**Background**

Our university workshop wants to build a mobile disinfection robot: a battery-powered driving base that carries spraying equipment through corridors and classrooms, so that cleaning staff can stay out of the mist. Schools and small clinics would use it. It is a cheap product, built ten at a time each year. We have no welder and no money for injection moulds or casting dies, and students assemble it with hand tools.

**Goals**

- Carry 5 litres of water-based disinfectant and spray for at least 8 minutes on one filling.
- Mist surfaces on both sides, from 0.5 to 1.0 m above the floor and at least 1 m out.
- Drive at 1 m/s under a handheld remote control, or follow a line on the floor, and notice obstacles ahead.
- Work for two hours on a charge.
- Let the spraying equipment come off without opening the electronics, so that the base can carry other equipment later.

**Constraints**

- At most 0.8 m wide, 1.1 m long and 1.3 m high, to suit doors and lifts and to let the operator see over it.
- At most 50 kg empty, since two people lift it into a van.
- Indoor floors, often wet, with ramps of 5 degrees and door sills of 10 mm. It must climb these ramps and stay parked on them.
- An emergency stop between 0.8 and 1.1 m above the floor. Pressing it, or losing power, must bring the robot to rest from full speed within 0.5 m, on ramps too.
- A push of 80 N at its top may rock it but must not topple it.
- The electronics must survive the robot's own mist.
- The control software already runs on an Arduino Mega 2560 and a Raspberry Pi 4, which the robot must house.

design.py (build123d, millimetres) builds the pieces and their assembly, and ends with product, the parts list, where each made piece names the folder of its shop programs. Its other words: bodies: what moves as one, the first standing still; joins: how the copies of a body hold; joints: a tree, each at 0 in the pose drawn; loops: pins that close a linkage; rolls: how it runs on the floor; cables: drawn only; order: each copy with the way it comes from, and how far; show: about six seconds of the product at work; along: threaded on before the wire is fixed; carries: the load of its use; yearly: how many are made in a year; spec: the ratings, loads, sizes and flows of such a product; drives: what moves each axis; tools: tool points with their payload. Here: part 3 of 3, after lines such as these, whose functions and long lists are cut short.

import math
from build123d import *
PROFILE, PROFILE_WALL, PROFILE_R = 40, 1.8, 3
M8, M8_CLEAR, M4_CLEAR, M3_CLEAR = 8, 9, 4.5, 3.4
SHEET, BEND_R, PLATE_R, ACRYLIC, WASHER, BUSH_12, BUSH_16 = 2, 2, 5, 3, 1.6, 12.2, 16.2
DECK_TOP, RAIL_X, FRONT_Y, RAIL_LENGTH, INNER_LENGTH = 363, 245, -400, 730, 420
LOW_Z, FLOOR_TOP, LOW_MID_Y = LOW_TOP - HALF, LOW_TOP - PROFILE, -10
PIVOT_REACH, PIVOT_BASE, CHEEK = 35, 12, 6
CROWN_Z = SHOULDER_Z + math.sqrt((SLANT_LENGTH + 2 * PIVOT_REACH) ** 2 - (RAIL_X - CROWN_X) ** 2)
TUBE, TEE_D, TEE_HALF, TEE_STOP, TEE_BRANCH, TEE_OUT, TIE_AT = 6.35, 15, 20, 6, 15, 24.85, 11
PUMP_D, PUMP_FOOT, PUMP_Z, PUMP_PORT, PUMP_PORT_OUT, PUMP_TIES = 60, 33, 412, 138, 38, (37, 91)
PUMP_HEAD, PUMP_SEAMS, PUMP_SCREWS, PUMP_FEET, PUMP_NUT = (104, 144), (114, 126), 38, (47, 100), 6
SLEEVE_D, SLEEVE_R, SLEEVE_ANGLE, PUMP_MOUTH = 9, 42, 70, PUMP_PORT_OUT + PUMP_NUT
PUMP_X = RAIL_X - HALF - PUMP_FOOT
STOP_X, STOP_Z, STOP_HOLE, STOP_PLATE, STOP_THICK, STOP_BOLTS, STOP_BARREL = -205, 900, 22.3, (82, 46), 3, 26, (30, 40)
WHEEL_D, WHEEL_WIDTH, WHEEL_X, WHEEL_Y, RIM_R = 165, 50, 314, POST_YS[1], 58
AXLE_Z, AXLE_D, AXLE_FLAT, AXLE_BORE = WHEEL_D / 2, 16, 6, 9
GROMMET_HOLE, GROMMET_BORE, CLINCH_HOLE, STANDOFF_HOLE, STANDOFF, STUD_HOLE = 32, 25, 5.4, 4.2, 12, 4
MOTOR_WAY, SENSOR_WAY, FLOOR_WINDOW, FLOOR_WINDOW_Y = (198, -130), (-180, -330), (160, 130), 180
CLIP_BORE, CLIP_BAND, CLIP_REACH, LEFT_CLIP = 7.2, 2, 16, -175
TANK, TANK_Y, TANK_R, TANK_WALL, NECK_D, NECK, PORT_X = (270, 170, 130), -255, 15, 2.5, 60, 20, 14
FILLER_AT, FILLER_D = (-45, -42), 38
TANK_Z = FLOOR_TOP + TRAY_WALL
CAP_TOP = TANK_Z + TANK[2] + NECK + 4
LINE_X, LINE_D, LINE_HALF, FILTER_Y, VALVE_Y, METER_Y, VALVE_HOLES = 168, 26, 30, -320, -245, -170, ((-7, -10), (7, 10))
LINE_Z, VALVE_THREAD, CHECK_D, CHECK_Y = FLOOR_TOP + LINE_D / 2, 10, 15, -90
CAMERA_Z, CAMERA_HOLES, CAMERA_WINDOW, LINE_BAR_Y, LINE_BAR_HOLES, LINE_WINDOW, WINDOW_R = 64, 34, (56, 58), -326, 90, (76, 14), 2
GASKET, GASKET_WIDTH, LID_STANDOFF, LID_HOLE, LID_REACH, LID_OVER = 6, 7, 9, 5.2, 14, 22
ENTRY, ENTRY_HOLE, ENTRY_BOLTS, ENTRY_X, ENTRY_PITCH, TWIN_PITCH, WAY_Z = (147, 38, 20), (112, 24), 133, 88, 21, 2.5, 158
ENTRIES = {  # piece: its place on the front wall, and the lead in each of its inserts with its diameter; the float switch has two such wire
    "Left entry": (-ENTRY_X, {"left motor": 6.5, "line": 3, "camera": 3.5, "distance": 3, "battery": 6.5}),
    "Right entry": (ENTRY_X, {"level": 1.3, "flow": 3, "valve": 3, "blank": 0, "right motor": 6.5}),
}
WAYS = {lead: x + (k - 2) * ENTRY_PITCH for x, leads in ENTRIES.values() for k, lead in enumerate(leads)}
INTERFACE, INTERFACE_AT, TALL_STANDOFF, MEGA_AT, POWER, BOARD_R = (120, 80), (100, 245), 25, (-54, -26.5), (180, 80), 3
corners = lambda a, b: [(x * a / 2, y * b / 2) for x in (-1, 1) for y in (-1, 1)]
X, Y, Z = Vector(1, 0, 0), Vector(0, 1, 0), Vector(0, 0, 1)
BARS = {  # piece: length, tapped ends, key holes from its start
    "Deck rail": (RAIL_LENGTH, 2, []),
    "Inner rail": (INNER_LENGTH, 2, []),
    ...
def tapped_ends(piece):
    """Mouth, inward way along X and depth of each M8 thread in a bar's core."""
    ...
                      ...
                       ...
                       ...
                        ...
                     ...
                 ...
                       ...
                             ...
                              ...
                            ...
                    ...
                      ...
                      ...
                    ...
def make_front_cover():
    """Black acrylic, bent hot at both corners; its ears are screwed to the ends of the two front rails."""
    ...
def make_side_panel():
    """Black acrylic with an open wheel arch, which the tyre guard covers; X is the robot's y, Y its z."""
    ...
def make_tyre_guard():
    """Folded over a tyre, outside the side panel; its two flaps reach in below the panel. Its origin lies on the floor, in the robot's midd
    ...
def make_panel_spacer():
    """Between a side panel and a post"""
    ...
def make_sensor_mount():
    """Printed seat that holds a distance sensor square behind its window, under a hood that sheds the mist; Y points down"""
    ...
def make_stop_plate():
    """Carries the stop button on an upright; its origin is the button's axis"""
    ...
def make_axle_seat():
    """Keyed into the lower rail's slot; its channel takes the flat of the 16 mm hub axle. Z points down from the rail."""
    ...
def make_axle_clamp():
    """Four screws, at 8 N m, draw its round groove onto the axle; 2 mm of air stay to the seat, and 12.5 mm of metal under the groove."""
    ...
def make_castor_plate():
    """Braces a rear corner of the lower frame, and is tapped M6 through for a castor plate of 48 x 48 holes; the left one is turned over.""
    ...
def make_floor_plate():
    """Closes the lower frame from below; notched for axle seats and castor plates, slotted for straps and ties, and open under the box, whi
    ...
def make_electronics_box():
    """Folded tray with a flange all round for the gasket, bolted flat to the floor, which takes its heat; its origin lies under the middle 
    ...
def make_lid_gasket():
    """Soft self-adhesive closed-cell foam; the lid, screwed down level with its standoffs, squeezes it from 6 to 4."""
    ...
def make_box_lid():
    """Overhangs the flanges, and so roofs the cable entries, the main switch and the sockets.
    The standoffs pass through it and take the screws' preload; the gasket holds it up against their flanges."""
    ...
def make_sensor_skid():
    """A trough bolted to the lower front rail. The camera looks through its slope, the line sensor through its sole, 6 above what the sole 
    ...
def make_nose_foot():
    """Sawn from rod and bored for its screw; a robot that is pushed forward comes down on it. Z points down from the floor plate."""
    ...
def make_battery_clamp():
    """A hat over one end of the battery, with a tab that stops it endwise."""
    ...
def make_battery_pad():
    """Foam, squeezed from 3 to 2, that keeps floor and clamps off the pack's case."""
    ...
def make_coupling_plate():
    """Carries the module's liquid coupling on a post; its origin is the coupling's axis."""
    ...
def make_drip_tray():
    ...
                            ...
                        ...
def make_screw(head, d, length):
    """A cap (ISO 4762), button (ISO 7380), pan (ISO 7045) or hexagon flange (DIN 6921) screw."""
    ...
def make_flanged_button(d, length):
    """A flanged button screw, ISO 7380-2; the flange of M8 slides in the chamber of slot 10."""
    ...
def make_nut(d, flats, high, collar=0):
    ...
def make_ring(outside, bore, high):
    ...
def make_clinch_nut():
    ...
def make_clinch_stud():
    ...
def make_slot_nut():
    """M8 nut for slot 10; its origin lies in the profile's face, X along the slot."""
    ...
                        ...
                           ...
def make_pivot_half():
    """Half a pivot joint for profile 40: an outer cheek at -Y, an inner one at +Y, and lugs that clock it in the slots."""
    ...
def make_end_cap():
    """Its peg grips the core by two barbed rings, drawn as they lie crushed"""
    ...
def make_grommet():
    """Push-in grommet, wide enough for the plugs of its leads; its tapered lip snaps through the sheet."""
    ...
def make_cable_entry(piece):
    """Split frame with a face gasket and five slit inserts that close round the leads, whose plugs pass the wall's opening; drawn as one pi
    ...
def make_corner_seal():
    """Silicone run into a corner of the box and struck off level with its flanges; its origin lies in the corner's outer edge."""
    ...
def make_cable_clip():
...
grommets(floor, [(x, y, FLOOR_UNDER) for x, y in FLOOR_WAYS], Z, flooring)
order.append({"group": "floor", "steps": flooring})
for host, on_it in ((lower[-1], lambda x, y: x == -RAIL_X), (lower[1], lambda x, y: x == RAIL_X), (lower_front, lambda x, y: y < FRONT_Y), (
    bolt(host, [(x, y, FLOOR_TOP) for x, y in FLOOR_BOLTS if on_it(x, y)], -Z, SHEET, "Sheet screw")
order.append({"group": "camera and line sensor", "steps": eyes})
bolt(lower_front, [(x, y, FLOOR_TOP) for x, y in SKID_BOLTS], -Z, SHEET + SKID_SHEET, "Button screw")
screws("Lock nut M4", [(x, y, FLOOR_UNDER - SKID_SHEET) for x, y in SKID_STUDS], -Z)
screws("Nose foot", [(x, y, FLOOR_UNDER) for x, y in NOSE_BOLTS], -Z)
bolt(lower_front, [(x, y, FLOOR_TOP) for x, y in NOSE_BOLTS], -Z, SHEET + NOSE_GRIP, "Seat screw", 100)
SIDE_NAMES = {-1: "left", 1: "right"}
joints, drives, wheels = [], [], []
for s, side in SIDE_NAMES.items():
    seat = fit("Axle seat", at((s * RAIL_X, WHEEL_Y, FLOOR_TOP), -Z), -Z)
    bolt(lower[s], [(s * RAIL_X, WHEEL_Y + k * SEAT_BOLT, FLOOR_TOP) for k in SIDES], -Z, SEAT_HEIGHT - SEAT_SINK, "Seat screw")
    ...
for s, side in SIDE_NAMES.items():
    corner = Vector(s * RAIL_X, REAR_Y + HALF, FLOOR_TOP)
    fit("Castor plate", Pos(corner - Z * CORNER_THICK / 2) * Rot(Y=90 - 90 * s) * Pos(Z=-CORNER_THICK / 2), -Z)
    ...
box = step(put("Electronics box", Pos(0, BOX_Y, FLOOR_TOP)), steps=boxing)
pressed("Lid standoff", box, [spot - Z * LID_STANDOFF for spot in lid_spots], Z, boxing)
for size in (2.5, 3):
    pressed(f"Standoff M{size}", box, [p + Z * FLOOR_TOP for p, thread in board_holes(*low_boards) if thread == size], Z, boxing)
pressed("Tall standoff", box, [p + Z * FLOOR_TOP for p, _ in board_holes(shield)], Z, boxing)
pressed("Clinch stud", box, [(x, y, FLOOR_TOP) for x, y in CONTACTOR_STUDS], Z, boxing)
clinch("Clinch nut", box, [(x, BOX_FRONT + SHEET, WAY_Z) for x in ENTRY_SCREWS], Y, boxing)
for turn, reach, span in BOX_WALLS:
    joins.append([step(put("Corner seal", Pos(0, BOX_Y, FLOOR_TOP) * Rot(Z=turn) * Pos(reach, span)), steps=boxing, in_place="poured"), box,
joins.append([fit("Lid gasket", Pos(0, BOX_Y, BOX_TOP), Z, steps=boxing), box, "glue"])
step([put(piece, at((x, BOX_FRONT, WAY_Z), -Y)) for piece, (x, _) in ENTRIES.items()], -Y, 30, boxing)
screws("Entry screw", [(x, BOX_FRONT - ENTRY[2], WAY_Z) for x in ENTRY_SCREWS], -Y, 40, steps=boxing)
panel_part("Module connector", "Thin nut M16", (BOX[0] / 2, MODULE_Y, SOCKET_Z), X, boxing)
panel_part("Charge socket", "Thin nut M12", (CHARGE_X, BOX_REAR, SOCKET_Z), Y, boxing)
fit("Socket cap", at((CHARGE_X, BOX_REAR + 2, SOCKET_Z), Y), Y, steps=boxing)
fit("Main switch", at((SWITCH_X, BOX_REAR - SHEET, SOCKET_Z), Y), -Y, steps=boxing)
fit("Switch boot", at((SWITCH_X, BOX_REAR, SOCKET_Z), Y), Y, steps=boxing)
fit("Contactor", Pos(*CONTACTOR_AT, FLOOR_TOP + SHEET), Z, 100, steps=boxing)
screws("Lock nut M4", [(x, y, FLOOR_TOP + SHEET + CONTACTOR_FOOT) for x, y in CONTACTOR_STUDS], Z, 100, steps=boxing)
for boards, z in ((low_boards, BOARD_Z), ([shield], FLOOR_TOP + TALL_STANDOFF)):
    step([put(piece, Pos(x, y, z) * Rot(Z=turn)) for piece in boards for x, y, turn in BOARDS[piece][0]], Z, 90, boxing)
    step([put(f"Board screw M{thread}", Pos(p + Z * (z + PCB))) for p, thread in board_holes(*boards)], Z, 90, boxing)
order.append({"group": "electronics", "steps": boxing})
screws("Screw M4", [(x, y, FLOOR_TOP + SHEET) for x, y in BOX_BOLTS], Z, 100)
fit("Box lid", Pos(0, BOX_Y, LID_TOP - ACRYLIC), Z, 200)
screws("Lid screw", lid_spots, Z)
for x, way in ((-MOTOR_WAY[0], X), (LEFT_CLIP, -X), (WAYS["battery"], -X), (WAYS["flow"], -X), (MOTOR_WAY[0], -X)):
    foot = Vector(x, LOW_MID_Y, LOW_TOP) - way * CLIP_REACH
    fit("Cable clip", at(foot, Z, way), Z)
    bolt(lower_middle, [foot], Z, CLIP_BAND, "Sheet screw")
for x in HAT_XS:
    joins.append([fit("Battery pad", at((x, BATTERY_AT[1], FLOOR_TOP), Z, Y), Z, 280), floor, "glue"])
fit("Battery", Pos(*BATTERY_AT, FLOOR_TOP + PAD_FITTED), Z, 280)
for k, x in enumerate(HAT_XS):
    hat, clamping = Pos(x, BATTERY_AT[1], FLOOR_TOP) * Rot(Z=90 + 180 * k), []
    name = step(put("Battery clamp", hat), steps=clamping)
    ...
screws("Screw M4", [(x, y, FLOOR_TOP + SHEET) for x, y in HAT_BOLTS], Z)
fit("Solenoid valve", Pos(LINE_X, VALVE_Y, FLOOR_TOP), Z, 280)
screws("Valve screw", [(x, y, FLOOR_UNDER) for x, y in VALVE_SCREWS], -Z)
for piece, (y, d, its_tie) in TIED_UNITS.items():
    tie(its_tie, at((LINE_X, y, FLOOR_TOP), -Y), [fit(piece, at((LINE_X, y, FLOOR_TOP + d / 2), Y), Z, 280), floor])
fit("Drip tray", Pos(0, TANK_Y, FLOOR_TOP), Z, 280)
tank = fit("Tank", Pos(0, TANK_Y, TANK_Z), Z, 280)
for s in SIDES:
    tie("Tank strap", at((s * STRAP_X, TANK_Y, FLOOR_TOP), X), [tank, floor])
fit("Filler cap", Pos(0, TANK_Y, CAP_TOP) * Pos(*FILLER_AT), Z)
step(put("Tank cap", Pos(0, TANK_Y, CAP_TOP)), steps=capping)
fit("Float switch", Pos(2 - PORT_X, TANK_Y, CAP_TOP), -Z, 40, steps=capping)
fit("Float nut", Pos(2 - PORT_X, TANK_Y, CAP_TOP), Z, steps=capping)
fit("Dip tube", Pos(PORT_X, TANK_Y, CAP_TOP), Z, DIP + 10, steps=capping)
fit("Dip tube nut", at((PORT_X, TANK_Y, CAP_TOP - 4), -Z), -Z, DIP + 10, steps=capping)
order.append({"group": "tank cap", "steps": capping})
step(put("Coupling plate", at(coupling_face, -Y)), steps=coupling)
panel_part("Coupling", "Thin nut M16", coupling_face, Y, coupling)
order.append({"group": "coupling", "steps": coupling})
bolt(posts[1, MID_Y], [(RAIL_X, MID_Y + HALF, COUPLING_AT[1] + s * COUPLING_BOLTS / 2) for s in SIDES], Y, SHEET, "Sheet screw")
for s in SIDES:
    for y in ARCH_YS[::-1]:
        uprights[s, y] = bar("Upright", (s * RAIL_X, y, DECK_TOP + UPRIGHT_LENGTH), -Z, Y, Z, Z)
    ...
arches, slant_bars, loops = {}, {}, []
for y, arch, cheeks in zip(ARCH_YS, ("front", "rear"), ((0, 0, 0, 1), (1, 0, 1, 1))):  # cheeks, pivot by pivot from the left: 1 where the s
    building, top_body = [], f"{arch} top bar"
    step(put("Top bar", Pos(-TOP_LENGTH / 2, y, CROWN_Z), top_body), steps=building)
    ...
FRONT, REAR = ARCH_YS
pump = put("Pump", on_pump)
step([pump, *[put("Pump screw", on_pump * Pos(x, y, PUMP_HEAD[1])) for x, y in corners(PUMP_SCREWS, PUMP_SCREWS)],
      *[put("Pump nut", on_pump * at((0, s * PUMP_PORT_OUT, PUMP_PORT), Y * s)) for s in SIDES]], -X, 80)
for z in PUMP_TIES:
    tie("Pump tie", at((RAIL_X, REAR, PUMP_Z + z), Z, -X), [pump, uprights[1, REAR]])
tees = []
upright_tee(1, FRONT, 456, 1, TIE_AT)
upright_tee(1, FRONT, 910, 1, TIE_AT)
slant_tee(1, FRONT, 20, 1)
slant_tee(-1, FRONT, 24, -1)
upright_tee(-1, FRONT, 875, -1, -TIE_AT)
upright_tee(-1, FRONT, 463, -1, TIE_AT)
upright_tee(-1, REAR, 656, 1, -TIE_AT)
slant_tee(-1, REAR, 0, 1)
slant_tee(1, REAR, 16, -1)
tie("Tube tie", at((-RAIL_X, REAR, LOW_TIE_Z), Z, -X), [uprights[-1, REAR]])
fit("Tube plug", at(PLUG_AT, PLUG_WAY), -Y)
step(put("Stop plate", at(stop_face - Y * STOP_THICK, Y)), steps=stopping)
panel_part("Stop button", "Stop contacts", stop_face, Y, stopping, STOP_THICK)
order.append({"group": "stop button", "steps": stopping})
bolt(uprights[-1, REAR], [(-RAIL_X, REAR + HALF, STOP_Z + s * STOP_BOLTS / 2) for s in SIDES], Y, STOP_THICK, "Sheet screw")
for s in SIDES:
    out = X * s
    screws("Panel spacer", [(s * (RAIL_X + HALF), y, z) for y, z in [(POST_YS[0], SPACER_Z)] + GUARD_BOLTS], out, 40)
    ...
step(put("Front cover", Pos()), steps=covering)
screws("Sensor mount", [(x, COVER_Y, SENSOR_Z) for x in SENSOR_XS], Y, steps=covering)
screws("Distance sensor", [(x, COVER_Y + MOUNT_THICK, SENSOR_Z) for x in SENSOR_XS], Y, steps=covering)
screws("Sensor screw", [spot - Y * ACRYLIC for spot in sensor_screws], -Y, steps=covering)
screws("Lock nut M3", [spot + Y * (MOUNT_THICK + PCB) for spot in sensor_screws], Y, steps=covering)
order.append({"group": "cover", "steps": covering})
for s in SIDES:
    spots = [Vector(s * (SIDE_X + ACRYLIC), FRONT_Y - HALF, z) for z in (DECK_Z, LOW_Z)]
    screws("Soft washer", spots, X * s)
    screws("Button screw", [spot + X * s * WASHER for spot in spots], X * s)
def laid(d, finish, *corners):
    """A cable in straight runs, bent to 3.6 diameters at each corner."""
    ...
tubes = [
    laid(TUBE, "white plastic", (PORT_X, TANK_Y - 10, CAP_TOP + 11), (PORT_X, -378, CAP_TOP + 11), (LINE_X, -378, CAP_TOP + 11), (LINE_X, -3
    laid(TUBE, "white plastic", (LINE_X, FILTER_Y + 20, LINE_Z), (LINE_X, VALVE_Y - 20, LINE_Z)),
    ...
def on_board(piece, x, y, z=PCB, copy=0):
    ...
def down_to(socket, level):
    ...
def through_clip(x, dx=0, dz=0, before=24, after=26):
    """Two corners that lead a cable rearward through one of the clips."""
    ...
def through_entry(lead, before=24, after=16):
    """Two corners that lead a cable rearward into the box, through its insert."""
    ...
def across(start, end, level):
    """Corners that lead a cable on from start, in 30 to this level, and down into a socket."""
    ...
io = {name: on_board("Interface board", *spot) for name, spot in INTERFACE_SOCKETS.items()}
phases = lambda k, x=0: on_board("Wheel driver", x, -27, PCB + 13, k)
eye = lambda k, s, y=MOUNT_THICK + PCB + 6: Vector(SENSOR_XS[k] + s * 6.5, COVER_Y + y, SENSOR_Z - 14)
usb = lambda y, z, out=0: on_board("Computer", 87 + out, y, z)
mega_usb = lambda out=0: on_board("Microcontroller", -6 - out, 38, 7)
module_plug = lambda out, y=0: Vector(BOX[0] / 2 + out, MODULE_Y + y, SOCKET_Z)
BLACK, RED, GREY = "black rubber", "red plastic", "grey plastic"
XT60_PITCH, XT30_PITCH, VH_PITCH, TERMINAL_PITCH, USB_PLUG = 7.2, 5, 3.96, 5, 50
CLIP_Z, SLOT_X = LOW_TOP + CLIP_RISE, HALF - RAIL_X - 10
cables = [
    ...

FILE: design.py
    laid(4, "blue plastic", mega_usb(), mega_usb(USB_PLUG), usb(27, 7, USB_PLUG), usb(27, 7)),
    laid(5, BLACK, io["module"], (io["module"].X, io["module"].Y, 186), module_plug(-45), module_plug(-13)),
    # The module's two leads, from its plug to the pump and, up the upright's inner slot, to the stop button; they hang slack, so that it can be lifted
    laid(4.5, BLACK, module_plug(26, 2.4), module_plug(45, 2.4), (215, 163, 215), (150, 162, 228), (122, 162, 292), (160, 232, 340), (PUMP_X - 6, REAR + 8, 385), (PUMP_X - 6, REAR + 8, PUMP_Z)),
    laid(4, "#4a3028 rubber", module_plug(26, -2.4), module_plug(43, -2.4), (213, 150, 208), (100, 150, 214), (96, 150, 272), (38, 150, 272), (34, 150, 238), (-24, 150, 256), (10, 150, 310), (-21, 166, 312), (-48, 150, 268), (-150, 215, 255),
         (SLOT_X + 15, REAR, 300), (SLOT_X + 15, REAR, DECK_TOP + 4), (SLOT_X, REAR, DECK_TOP + 30), (SLOT_X, REAR, STOP_Z), (STOP_X - STOP_BARREL[0] / 2, REAR, STOP_Z)),
    # Motors
    *[laid(6.5, BLACK, (s * (WHEEL_X - 12), WHEEL_Y, AXLE_Z), (s * (MOTOR_WAY[0] - 4), WHEEL_Y, AXLE_Z), (s * MOTOR_WAY[0], -178, 66), (s * MOTOR_WAY[0], MOTOR_WAY[1], 66),
           *through_clip(s * MOTOR_WAY[0], before=LOW_MID_Y - MOTOR_WAY[1], after=28), through_entry(f"{side} motor", 20)[0], *down_to(phases(k), WAY_Z)) for k, (s, side) in enumerate(SIDE_NAMES.items())],
    # Sensors and valve
    *[laid(3, GREY, eye(k, 1), eye(k, 1, 28), eye(k + 1, -1, 28), eye(k + 1, -1)) for k in (0, 1)],
    laid(3, GREY, eye(0, -1), eye(0, -1, 40), (-170, -400, 160), *through_clip(LEFT_CLIP, 1.7, -1, 90, 18), *through_entry("distance", 30), *across(through_entry("distance")[1], io["distance"], 186)),
    laid(3, GREY, on_board("Line sensor", -36, -6.5, -3), on_board("Line sensor", -75, -6.5, -3), (SENSOR_WAY[0] - 3, SENSOR_WAY[1], 60), (SENSOR_WAY[0] - 3, SENSOR_WAY[1], 148),
         *through_clip(LEFT_CLIP, -1.7, -1, 90), *through_entry("line", 26), *across(through_entry("line")[1], io["line"], 168)),
    laid(3.5, BLACK, on_board("Camera", -20, 0, -3), on_board("Camera", -120, 0, -3), (SENSOR_WAY[0] + 3, SENSOR_WAY[1] + 3, CAMERA_Z), (SENSOR_WAY[0] + 3, SENSOR_WAY[1] + 3, 157), *through_clip(LEFT_CLIP, 0, 1.75, 90, 22),
         *through_entry("camera", 28), (-70, 190, WAY_Z), (usb(9, 13, USB_PLUG + 14).X, 195, 140), usb(9, 13, USB_PLUG + 14), usb(9, 13)),
    *[laid(1.3, GREY, *[Vector(corner) + X * s * TWIN_PITCH / 2 for corner in ((2 - PORT_X, TANK_Y, CAP_TOP + 8), (2 - PORT_X, TANK_Y, CAP_TOP + 26), (0, -150, CAP_TOP + 16), (WAYS["flow"], -48, 200),
           *through_clip(WAYS["flow"], 0, 1.8, after=16), *through_entry("level", 28), *across(through_entry("level")[1], io["level"], 182))]) for s in SIDES],
    laid(3, GREY, (LINE_X, METER_Y + 10, LINE_Z + 19), (LINE_X, METER_Y + 10, 160), (WAYS["flow"] - 1.6, -70, CLIP_Z - 1), *through_clip(WAYS["flow"], -1.6, -1)[1:], *through_entry("flow"), *across(through_entry("flow")[1], io["flow"], 172)),
    laid(3, BLACK, (LINE_X, VALVE_Y, FLOOR_TOP + LINE_D + 30), (LINE_X, VALVE_Y, 185), (150, -150, 185), *through_clip(WAYS["flow"], 1.6, -1, 36), *through_entry("valve"), *down_to(io["valve"], WAY_Z)),
]


def copies(piece, shape):
    return [place * shape for place in places[piece]]


if __name__ == "__main__":
    assembly = Compound(children=[
        *copies("Deck rail", make_deck_rail()),  # Deck rail
        *copies("Inner rail", make_inner_rail()),  # Inner rail
        *copies("Front rail", make_front_rail()),  # Front rail
        *copies("Middle rail", make_middle_rail()),  # Middle rail
        *copies("Rear tie", make_rear_tie()),  # Rear tie
        *copies("Post", make_post()),  # Post
        *copies("Lower rail", make_lower_rail()),  # Lower rail
        *copies("Lower front rail", make_lower_front_rail()),  # Lower front rail
        *copies("Lower middle rail", make_lower_middle_rail()),  # Lower middle rail
        *copies("Lower rear rail", make_lower_rear_rail()),  # Lower rear rail
        *copies("Upright", make_upright()),  # Upright
        *copies("Side rail", make_side_rail()),  # Side rail
        *copies("Slant bar", make_slant_bar()),  # Slant bar
        *copies("Top bar", make_top_bar()),  # Top bar
        *copies("Front cover", make_front_cover()),  # Front cover
        *copies("Side panel", make_side_panel()),  # Side panel
        *copies("Tyre guard", make_tyre_guard()),  # Tyre guard
        *copies("Panel spacer", make_panel_spacer()),  # Panel spacer
        *copies("Sensor mount", make_sensor_mount()),  # Sensor mount
        *copies("Axle seat", make_axle_seat()),  # Axle seat
        *copies("Axle clamp", make_axle_clamp()),  # Axle clamp
        *copies("Castor plate", make_castor_plate()),  # Castor plate
        *copies("Floor plate", make_floor_plate()),  # Floor plate
        *copies("Electronics box", make_electronics_box()),  # Electronics box
        *copies("Box lid", make_box_lid()),  # Box lid
        *copies("Lid gasket", make_lid_gasket()),  # Lid gasket
        *copies("Stop plate", make_stop_plate()),  # Stop plate
        *copies("Sensor skid", make_sensor_skid()),  # Sensor skid
        *copies("Nose foot", make_nose_foot()),  # Nose foot
        *copies("Battery clamp", make_battery_clamp()),  # Battery clamp
        *copies("Battery pad", make_battery_pad()),  # Battery pad
        *copies("Coupling plate", make_coupling_plate()),  # Coupling plate
        *copies("Drip tray", make_drip_tray()),  # Drip tray
        *copies("Interface board", make_interface_board()),  # Interface board
        *copies("Power board", make_power_board()),  # Power board
        *copies("Clamp screw", make_screw("cap", 8, 35)),  # Clamp screw
        *copies("Screw M8x30", make_screw("cap", 8, 30)),  # Screw M8x30
        *copies("Seat screw", make_screw("cap", 8, 20)),  # Seat screw
        *copies("Bracket screw", make_screw("cap", 8, 16)),  # Bracket screw
        *copies("Castor screw", make_screw("cap", 6, 10)),  # Castor screw
        *copies("Pivot bolt", make_screw("button", 8, 50)),  # Pivot bolt
        *copies("Button screw", make_screw("button", 8, 16)),  # Button screw
        *copies("Sheet screw", make_screw("button", 8, 12)),  # Sheet screw
        *copies("Screw M4", make_screw("button", 4, 8)),  # Screw M4
        *copies("Valve screw", make_screw("button", 4, 10)),  # Valve screw
        *copies("Entry screw", make_screw("cap", 4, 25)),  # Entry screw
        *copies("Lid screw", make_flanged_button(3, 8)),  # Lid screw
        *copies("Sensor screw", make_screw("button", 3, 12)),  # Sensor screw
        *copies("Board screw M3", make_screw("pan", 3, 6)),  # Board screw M3
        *copies("Board screw M2.5", make_screw("cap", 2.5, 6)),  # Board screw M2.5
        *copies("Lock nut M8", make_nut(8, 13, 6.8, 2.4)),  # Lock nut M8
        *copies("Lock nut M4", make_nut(4, 7, 3.2, 1.8)),  # Lock nut M4
        *copies("Lock nut M3", make_nut(3, 5.5, 2.4, 1.6)),  # Lock nut M3
        *copies("Thin nut M12", make_nut(12, 18, 6)),  # Thin nut M12
        *copies("Thin nut M16", make_nut(16, 24, 8)),  # Thin nut M16
        *copies("Soft washer", make_ring(16, 8.4, WASHER)),  # Soft washer
        *copies("Clinch nut", make_clinch_nut()),  # Clinch nut
        *copies("Clinch stud", make_clinch_stud()),  # Clinch stud
        *copies("Standoff M3", make_ring(STANDOFF_HOLE, 3, STANDOFF)),  # Standoff M3
        *copies("Standoff M2.5", make_ring(STANDOFF_HOLE, 2.5, STANDOFF)),  # Standoff M2.5
        *copies("Tall standoff", make_ring(STANDOFF_HOLE, 3, TALL_STANDOFF)),  # Tall standoff
        *copies("Lid standoff", make_ring(STANDOFF_HOLE, 3, LID_STANDOFF)),  # Lid standoff
        *copies("Frame screw", make_flanged_button(8, 20)),  # Frame screw
        *copies("Flange screw", make_screw("flange", 8, 16)),  # Flange screw
        *copies("Spacer screw", make_screw("flange", 8, 55)),  # Spacer screw
        *copies("Slot nut", make_slot_nut()),  # Slot nut
        *copies("Foot gusset", make_foot_gusset()),  # Foot gusset
        *copies("Corner bracket", make_corner_bracket()),  # Corner bracket
        *copies("Pivot half", make_pivot_half()),  # Pivot half
        *copies("Pivot sleeve", make_ring(13, 8.2, PROFILE - 4 * CHEEK)),  # Pivot sleeve
        *copies("End cap", make_end_cap()),  # End cap
        *copies("Grommet", make_grommet()),  # Grommet
        *copies("Left entry", make_cable_entry("Left entry")),  # Left entry
        *copies("Right entry", make_cable_entry("Right entry")),  # Right entry
        *copies("Corner seal", make_corner_seal()),  # Corner seal
        *copies("Cable clip", make_cable_clip()),  # Cable clip
        *copies("Tee tie", make_tee_tie()),  # Tee tie
        *copies("Tube tie", make_tube_tie()),  # Tube tie
        *copies("Pump tie", make_pump_tie()),  # Pump tie
        *copies("Line tie", make_floor_tie(LINE_D)),  # Line tie
        *copies("Valve tie", make_floor_tie(CHECK_D)),  # Valve tie
        *copies("Tank strap", make_tank_strap()),  # Tank strap
        *copies("Hub axle", make_hub_axle()),  # Hub axle
        *copies("Hub stator", make_hub_stator()),  # Hub stator
        *copies("Hub winding", make_hub_winding()),  # Hub winding
        *copies("Hall board", make_hall_board()),  # Hall board
        *copies("Hub bearing inner", make_hub_bearing_inner()),  # Hub bearing inner
        *copies("Hub bearing outer", make_hub_bearing_outer()),  # Hub bearing outer
        *copies("Hub magnets", make_hub_magnets()),  # Hub magnets
        *copies("Hub shell", make_hub_shell()),  # Hub shell
        *copies("Hub cover", make_hub_cover()),  # Hub cover
        *copies("Tyre", make_tyre()),  # Tyre
        *copies("Castor top", make_castor_top()),  # Castor top
        *copies("Castor fork", make_castor_fork()),  # Castor fork
        *copies("Castor wheel", make_castor_wheel()),  # Castor wheel
        *copies("Nozzle tee", make_nozzle_tee()),  # Nozzle tee
        *copies("Nozzle", make_nozzle()),  # Nozzle
        *copies("Tube plug", make_tube_plug()),  # Tube plug
        *copies("Check valve", make_check_valve()),  # Check valve
        *copies("Pump", make_pump()),  # Pump
        *copies("Pump screw", make_screw("button", 4, 8)),  # Pump screw
        *copies("Pump nut", make_nut(SLEEVE_D, 12, PUMP_NUT)),  # Pump nut
        *copies("Tank", make_tank()),  # Tank
        *copies("Filler cap", make_filler_cap()),  # Filler cap
        *copies("Tank cap", make_tank_cap()),  # Tank cap
        *copies("Dip tube nut", make_nut(12, 17, 8)),  # Dip tube nut
        *copies("Float nut", make_nut(8, 12, 6)),  # Float nut
        *copies("Dip tube", make_dip_tube()),  # Dip tube
        *copies("Float switch", make_float_switch()),  # Float switch
        *copies("Line filter", make_line_filter()),  # Line filter
        *copies("Flow meter", make_flow_meter()),  # Flow meter
        *copies("Solenoid valve", make_solenoid_valve()),  # Solenoid valve
        *copies("Coupling", make_coupling()),  # Coupling
        *copies("Wheel driver", make_wheel_driver()),  # Wheel driver
        *copies("Microcontroller", make_microcontroller()),  # Microcontroller
        *copies("Computer", make_computer()),  # Computer
        *copies("Converter 12V", make_converter()),  # Converter 12V
        *copies("Converter 5V", make_converter()),  # Converter 5V
        *copies("Distance sensor", make_distance_sensor()),  # Distance sensor
        *copies("Camera", make_camera()),  # Camera

        *copies("Line sensor", make_line_sensor()),  # Line sensor
        *copies("Battery", make_battery()),  # Battery
        *copies("Contactor", make_contactor()),  # Contactor
        *copies("Stop button", make_stop_button()),  # Stop button
        *copies("Stop contacts", make_stop_contacts()),  # Stop contacts
        *copies("Main switch", make_main_switch()),  # Main switch
        *copies("Switch boot", make_switch_boot()),  # Switch boot
        *copies("Charge socket", make_charge_socket()),  # Charge socket
        *copies("Socket cap", make_socket_cap()),  # Socket cap
        *copies("Module connector", make_module_connector()),  # Module connector
    ])

# ---------------------------------------------------------------- the product

folder = lambda piece: piece.lower().replace(" ", "_")
thread = lambda male, d, pitch, start, end, x=0, y=0: {"male": male, "d": d, "pitch": pitch, "from": [x, y, start], "to": [x, y, end]}
made = lambda piece, material, finish, **more: {piece: {"folder": folder(piece), "material": material, "finish": finish, **more}}
bought = lambda name, material, finish, grams, *threads: {"bought": name, "material": material, "finish": finish, "grams": grams, **({"threads": list(threads)} if threads else {})}
HUB, CASTOR = "brushless hub motor wheel 6.5 inch 36 V 250 W with Hall sensors", "swivel castor 75 mm with wheel brake, 95 high, plate 60 x 60, 60 kg"
PUMP = "diaphragm pump 12 V 24 W, 6 bar, 1.5 L/min, with pressure switch"
SHEET_ALLOY, GLOSS_BLACK = "aluminium 5052-H32", "#0b0b0c plastic"

product = {
    "name": "Disinfection robot with spray arches",
    "yearly": 10,
    "pieces": {
        **{piece: made(piece, "aluminium 6063-T6", "aluminium", threads=[{"male": False, "d": M8, "pitch": 1.25, "from": [x, 0, 0], "to": [x + way * depth, 0, 0]} for x, way, depth in tapped_ends(piece)])[piece] for piece in BARS},
        **made("Front cover", "acrylic", GLOSS_BLACK),
        **made("Side panel", "acrylic", GLOSS_BLACK),
        **made("Tyre guard", SHEET_ALLOY, "aluminium"),
        **made("Panel spacer", "aluminium 6061-T6", "aluminium"),
        **made("Sensor mount", "PETG", "black plastic"),
        **made("Axle seat", "aluminium 6061-T6", "aluminium"),
        **made("Axle clamp", "aluminium 6061-T6", "aluminium"),
        **made("Castor plate", SHEET_ALLOY, "aluminium"),
        **made("Floor plate", SHEET_ALLOY, "aluminium"),
        **made("Electronics box", SHEET_ALLOY, "aluminium"),
        **made("Box lid", "acrylic", "clear"),
        **made("Lid gasket", "foam", "black rubber"),
        **made("Stop plate", SHEET_ALLOY, "aluminium"),
        **made("Sensor skid", SHEET_ALLOY, "aluminium"),
        **made("Nose foot", "HDPE", "black plastic"),
        **made("Battery clamp", SHEET_ALLOY, "aluminium"),
        **made("Battery pad", "foam", "black rubber"),
        **made("Coupling plate", SHEET_ALLOY, "aluminium"),
        **made("Drip tray", "PETG", "grey plastic"),
        **made("Interface board", "FR4", "green plastic"),
        **made("Power board", "FR4", "green plastic"),
        "Clamp screw": {"bought": "ISO4762 M8x35"},
        "Screw M8x30": {"bought": "ISO4762 M8x30", "finish": "zinc steel"},
        "Seat screw": {"bought": "ISO4762 M8x20"},
        "Bracket screw": {"bought": "ISO4762 M8x16", "finish": "zinc steel"},
        "Castor screw": {"bought": "ISO4762 M6x10"},
        "Pivot bolt": {"bought": "ISO7380 M8x50", "finish": "zinc steel"},
        "Button screw": {"bought": "ISO7380 M8x16", "finish": "zinc steel"},
        "Sheet screw": {"bought": "ISO7380 M8x12"},
        "Screw M4": {"bought": "ISO7380 M4x8"},
        "Valve screw": {"bought": "ISO7380 M4x10", "material": "stainless steel 316", "finish": "stainless steel"},
        "Entry screw": {"bought": "ISO4762 M4x25"},
        "Lid screw": bought("flanged button screw ISO 7380-2 M3x8", "steel", "zinc steel", 0.7, thread(True, 3, 0.5, 0, -8)),
        "Sensor screw": {"bought": "ISO7380 M3x12", "finish": "zinc steel"},
        "Board screw M3": {"bought": "ISO7045 M3x6"},
        "Board screw M2.5": {"bought": "ISO4762 M2.5x6"},
        "Lock nut M8": {"bought": "ISO7040 M8"},
        "Lock nut M4": {"bought": "ISO10511 M4"},
        "Lock nut M3": {"bought": "ISO10511 M3"},
        "Thin nut M12": {"bought": "ISO4035 M12x1"},
        "Thin nut M16": {"bought": "ISO4035 M16x1"},
        "Soft washer": {"bought": "NYLON M8"},
        "Clinch nut": {"bought": "CLINCH M4"},
        "Clinch stud": {"bought": "STUD M4x12"},
        "Tall standoff": {"bought": "STANDOFF M3x25"},
        "Lid standoff": {"bought": "STANDOFF M3x9"},
        "Standoff M3": {"bought": "STANDOFF M3x12"},
        "Standoff M2.5": {"bought": "STANDOFF M2.5x12"},
        "Frame screw": bought("flanged button screw ISO 7380-2 M8x20", "steel", "zinc steel", 12, thread(True, M8, 1.25, 0, -20)),
        "Flange screw": bought("hexagon flange screw DIN 6921 M8x16", "steel", "zinc steel", 15, thread(True, M8, 1.25, 0, -16)),
        "Spacer screw": bought("hexagon flange screw DIN 6921 M8x55", "steel", "zinc steel", 29, thread(True, M8, 1.25, -20, -55)),
        "Slot nut": bought("T-slot nut M8 for slot 10, with spring ball", "steel", "zinc steel", 14, thread(False, M8, 1.25, -1.5, -10)),
        "Foot gusset": bought("die-cast gusset 40 x 80 for slot 10", "aluminium A380", "#a3a5a8 paint", 105),
        "Corner bracket": bought("die-cast corner bracket 40 x 40 for slot 10", "aluminium A380", "#8b8d90 paint", 40),
        "Pivot half": bought("die-cast pivot joint half for profile 40 x 40", "aluminium A380", "#a39a90 paint", 105),
        "Pivot sleeve": bought("spacer sleeve 8.2 x 13 x 16", "steel", "zinc steel", 10),
        "End cap": bought("end cap for profile 40 x 40", "PA6", "#b4b6b8 plastic", 6),
        "Grommet": bought("cable grommet 25 x 32 x 2", "rubber EPDM", "black rubber", 3),
        **{piece: bought(f"split cable entry frame IP54 for a cut-out of 112 x 24, with inserts for the {piece.split()[0].lower()} leads", "PA6-GF30", "black plastic", 90) for piece in ENTRIES},
        "Corner seal": bought("neutral-curing silicone sealant", "silicone", "grey rubber", 4),
        "Cable clip": bought("rubber-lined P-clip 7 mm, band 16, for M8", "steel", "zinc steel", 7),
        "Tee tie": bought("cable tie 200 x 4", "PA6", "white plastic", 1),
        "Tube tie": bought("cable tie 190 x 4", "PA6", "white plastic", 1),
        "Pump tie": bought("cable tie 350 x 4", "PA6", "white plastic", 2),
        "Line tie": bought("cable tie 140 x 4", "PA6", "white plastic", 1),
        "Valve tie": bought("cable tie 100 x 4", "PA6", "white plastic", 1),
        "Tank strap": bought("webbing strap 25 mm with cam buckle", "fabric", "black fabric", 45),
        "Hub axle": bought(HUB, "steel", "steel", 170),
        "Hub stator": bought(HUB, "steel", "steel", 660),
        "Hub winding": bought(HUB, "copper", "copper", 400),
        "Hall board": bought(HUB, "FR4", "green plastic", 3),
        "Hub bearing inner": bought(HUB, "steel", "steel", 10),
        "Hub bearing outer": bought(HUB, "steel", "steel", 22),
        "Hub magnets": bought(HUB, "steel", "steel", 350),
        "Hub shell": bought(HUB, "aluminium A380", "aluminium", 400),
        "Hub cover": bought(HUB, "aluminium A380", "black paint", 110),
        "Tyre": bought(HUB, "rubber NR", "black rubber", 520),
        "Castor top": bought(CASTOR, "steel", "zinc steel", 95),
        "Castor fork": bought(CASTOR, "steel", "zinc steel", 145),
        "Castor wheel": bought(CASTOR, "TPU", "grey rubber", 75),
        "Nozzle tee": bought("push-in misting tee, 1/4 inch tube, 10-24 port", "acetal (POM)", "#23262e plastic", 6, {"male": False, "d": 4.8, "pitch": 1.06, "from": [TEE_BRANCH, 0, 0], "to": [5, 0, 0]}),
        "Nozzle": bought("misting nozzle 0.3 mm, 10-24, with O-ring", "stainless steel 316", "#6f7174 paint", 5, thread(True, 4.8, 1.06, 0, -7)),
        "Tube plug": bought("push-in end cap for 1/4 inch tube", "acetal (POM)", "white plastic", 2),
        "Check valve": bought("push-in check valve for 1/4 inch tube", "PP", "white plastic", 6),
        "Pump": bought(PUMP, "PP", "#161618 plastic", 590, *[thread(False, 4, 0.7, PUMP_HEAD[1], PUMP_HEAD[1] - 10, x, y) for x, y in corners(PUMP_SCREWS, PUMP_SCREWS)],
                       *[{"male": True, "d": SLEEVE_D, "pitch": 1, "from": [0, s * PUMP_MOUTH, PUMP_PORT], "to": [0, s * PUMP_PORT_OUT, PUMP_PORT]} for s in SIDES]),
        "Pump screw": bought(PUMP, "stainless steel 316", "stainless steel", 1, thread(True, 4, 0.7, 0, -8)),
        "Pump nut": bought(PUMP, "stainless steel 316", "stainless steel", 3, thread(False, SLEEVE_D, 1, 0, PUMP_NUT)),
        "Tank": bought("tank 5 L with necks DIN 60 and 38 mm", "HDPE", "white plastic", 430, thread(True, NECK_D, 6, TANK[2] + NECK, TANK[2] + 2), thread(True, FILLER_D, 4, TANK[2] + NECK, TANK[2] + 2, *FILLER_AT)),
        "Filler cap": bought("vented screw cap 38 mm with liner", "HDPE", "blue plastic", 12, thread(False, FILLER_D, 4, -4, -20)),
        "Tank cap": bought("screw cap DIN 60 with liner and two ports", "HDPE", "blue plastic", 28, thread(False, NECK_D, 6, -4, -20)),
        "Dip tube nut": bought("plastic nut M12x1", "PP", "white plastic", 1, thread(False, 12, 1, 0, 8)),
        "Float nut": bought("plastic nut M8x1", "PP", "white plastic", 1, thread(False, 8, 1, 0, 6)),
        "Dip tube": bought("dip tube with elbow and foot strainer, M12", "PP", "white plastic", 12, thread(True, 12, 1, 0, -14)),
        "Float switch": bought("float level switch 150 mm, M8", "PP", "white plastic", 16, thread(True, 8, 1, -4, 8)),
        "Line filter": bought("inline strainer 100 mesh for 1/4 inch tube", "PP", "white plastic", 18),
        "Flow meter": bought("Hall flow meter 5 V, 0.15 to 1.5 L/min", "acetal (POM)", "white plastic", 26),
        "Solenoid valve": bought("solenoid valve 12 V 4.8 W, direct acting, normally closed", "PP", "white plastic", 100, *[thread(False, 4, 0.7, 0, VALVE_THREAD, x, y) for x, y in VALVE_HOLES]),
        "Coupling": bought("self-closing bulkhead coupling M16 with insert, 1/4 inch tube", "acetal (POM)", "white plastic", 18, thread(True, 16, 1, 0, -14)),
        "Wheel driver": bought("brushless motor driver 36 V 15 A with Hall, brake and enable inputs", "FR4", "green plastic", 50),
        "Microcontroller": bought("Arduino Mega 2560", "FR4", "#14608c plastic", 37),
        "Computer": bought("Raspberry Pi 4 with WLAN, 5 V 3 A", "FR4", "green plastic", 48),
        "Converter 12V": bought("step-down converter 36 V to 12 V 5 A", "FR4", "blue plastic", 45),
        "Converter 5V": bought("step-down converter 36 V to 5 V 5 A", "FR4", "blue plastic", 45),
        "Distance sensor": bought("time-of-flight distance sensor board VL53L0X 5 V, lacquered", "FR4", "#5b2a4a plastic", 3),
        "Camera": bought("USB camera module 5 V with M12 lens, lacquered", "FR4", "black plastic", 16),
        "Line sensor": bought("infrared line sensor bar, 5 channels, range 4 to 40 mm, 5 V, lacquered", "FR4", "black plastic", 12),
        "Battery": bought("sealed lithium-ion battery pack 36 V 7.8 Ah with 25 A fuse, protection board, thermistor and XT60 lead", "ABS", "blue plastic", 1650),
        "Contactor": bought("sealed DC contactor 72 V 50 A, coil 12 V 4 W", "PA6-GF30", "black plastic", 120),
        "Stop button": bought("latching emergency stop button 22 mm, IP65", "PA6", "red plastic", 25, thread(True, 22, 1.5, 0, -16)),
        "Stop contacts": bought("sealed stop contact block, 2 NC, 10 A, with mounting nut and lead", "PA6", "black plastic", 35, thread(False, 22, 1.5, 0, 16)),
        "Main switch": bought("toggle switch 48 V DC 30 A", "PA6", "black plastic", 30, thread(True, 12, 1, 0, 11)),
        "Switch boot": bought("sealing boot with nut M12 for toggle switches", "silicone", "black rubber", 4, thread(False, 12, 1, 0, 9)),
        "Charge socket": bought("charge socket GX12, 42 V 2 A, with sealing ring", "brass", "chrome", 8, thread(True, 12, 1, 0, -14), thread(True, 12, 1, 7, 2)),
        "Socket cap": bought("screw cap for GX12", "brass", "chrome", 4, thread(False, 12, 1, 0, 6)),
        "Module connector": bought("sealed keyed connector GX16, 5 poles, 5 A, socket with plug", "brass", "chrome", 24, thread(True, 16, 1, 0, -13)),
    },
    "bodies": bodies,
    "joins": joins,
    "joints": joints,
    "loops": loops,
    "drives": drives,
    "rolls": {"along": [0, -1, 0], "wheels": wheels},
    "tools": [{"on": tank, "at": [0, TANK_Y, TANK_Z + TANK[2] / 2], "payload_kg": 5}],  # its only load is the liquid in the tank
    "carries": [{"on": [tank], "newtons": 50}],
    "cables": tubes + cables,
    "order": [entry for entry in order if entry.get("put", True)],
    "show": [
        {"move": {"front left shoulder": 6, "rear left shoulder": 6}, "seconds": 0.5}, {"move": {"front left shoulder": 0, "rear left shoulder": 0}, "seconds": 0.5},
        {"move": {"roll": 600}, "seconds": 2}, {"move": {"left castor swivel": 180, "right castor swivel": -180}, "seconds": 0.5},
        {"move": {"roll": 0}, "seconds": 2}, {"move": {"left castor swivel": 0, "right castor swivel": 0}, "seconds": 0.5}],
    "spec": {"grams": 38000, "volts": 36, "size": [None, None, CROWN_Z + 30],
             "flows": [{"of": "water", "bar": 6, "in": [PORT_X, TANK_Y, CAP_TOP - DIP + 2], "out": list(tees[0][1] + X * (TEE_BRANCH + 10)), "bore": 1.5}]},
}
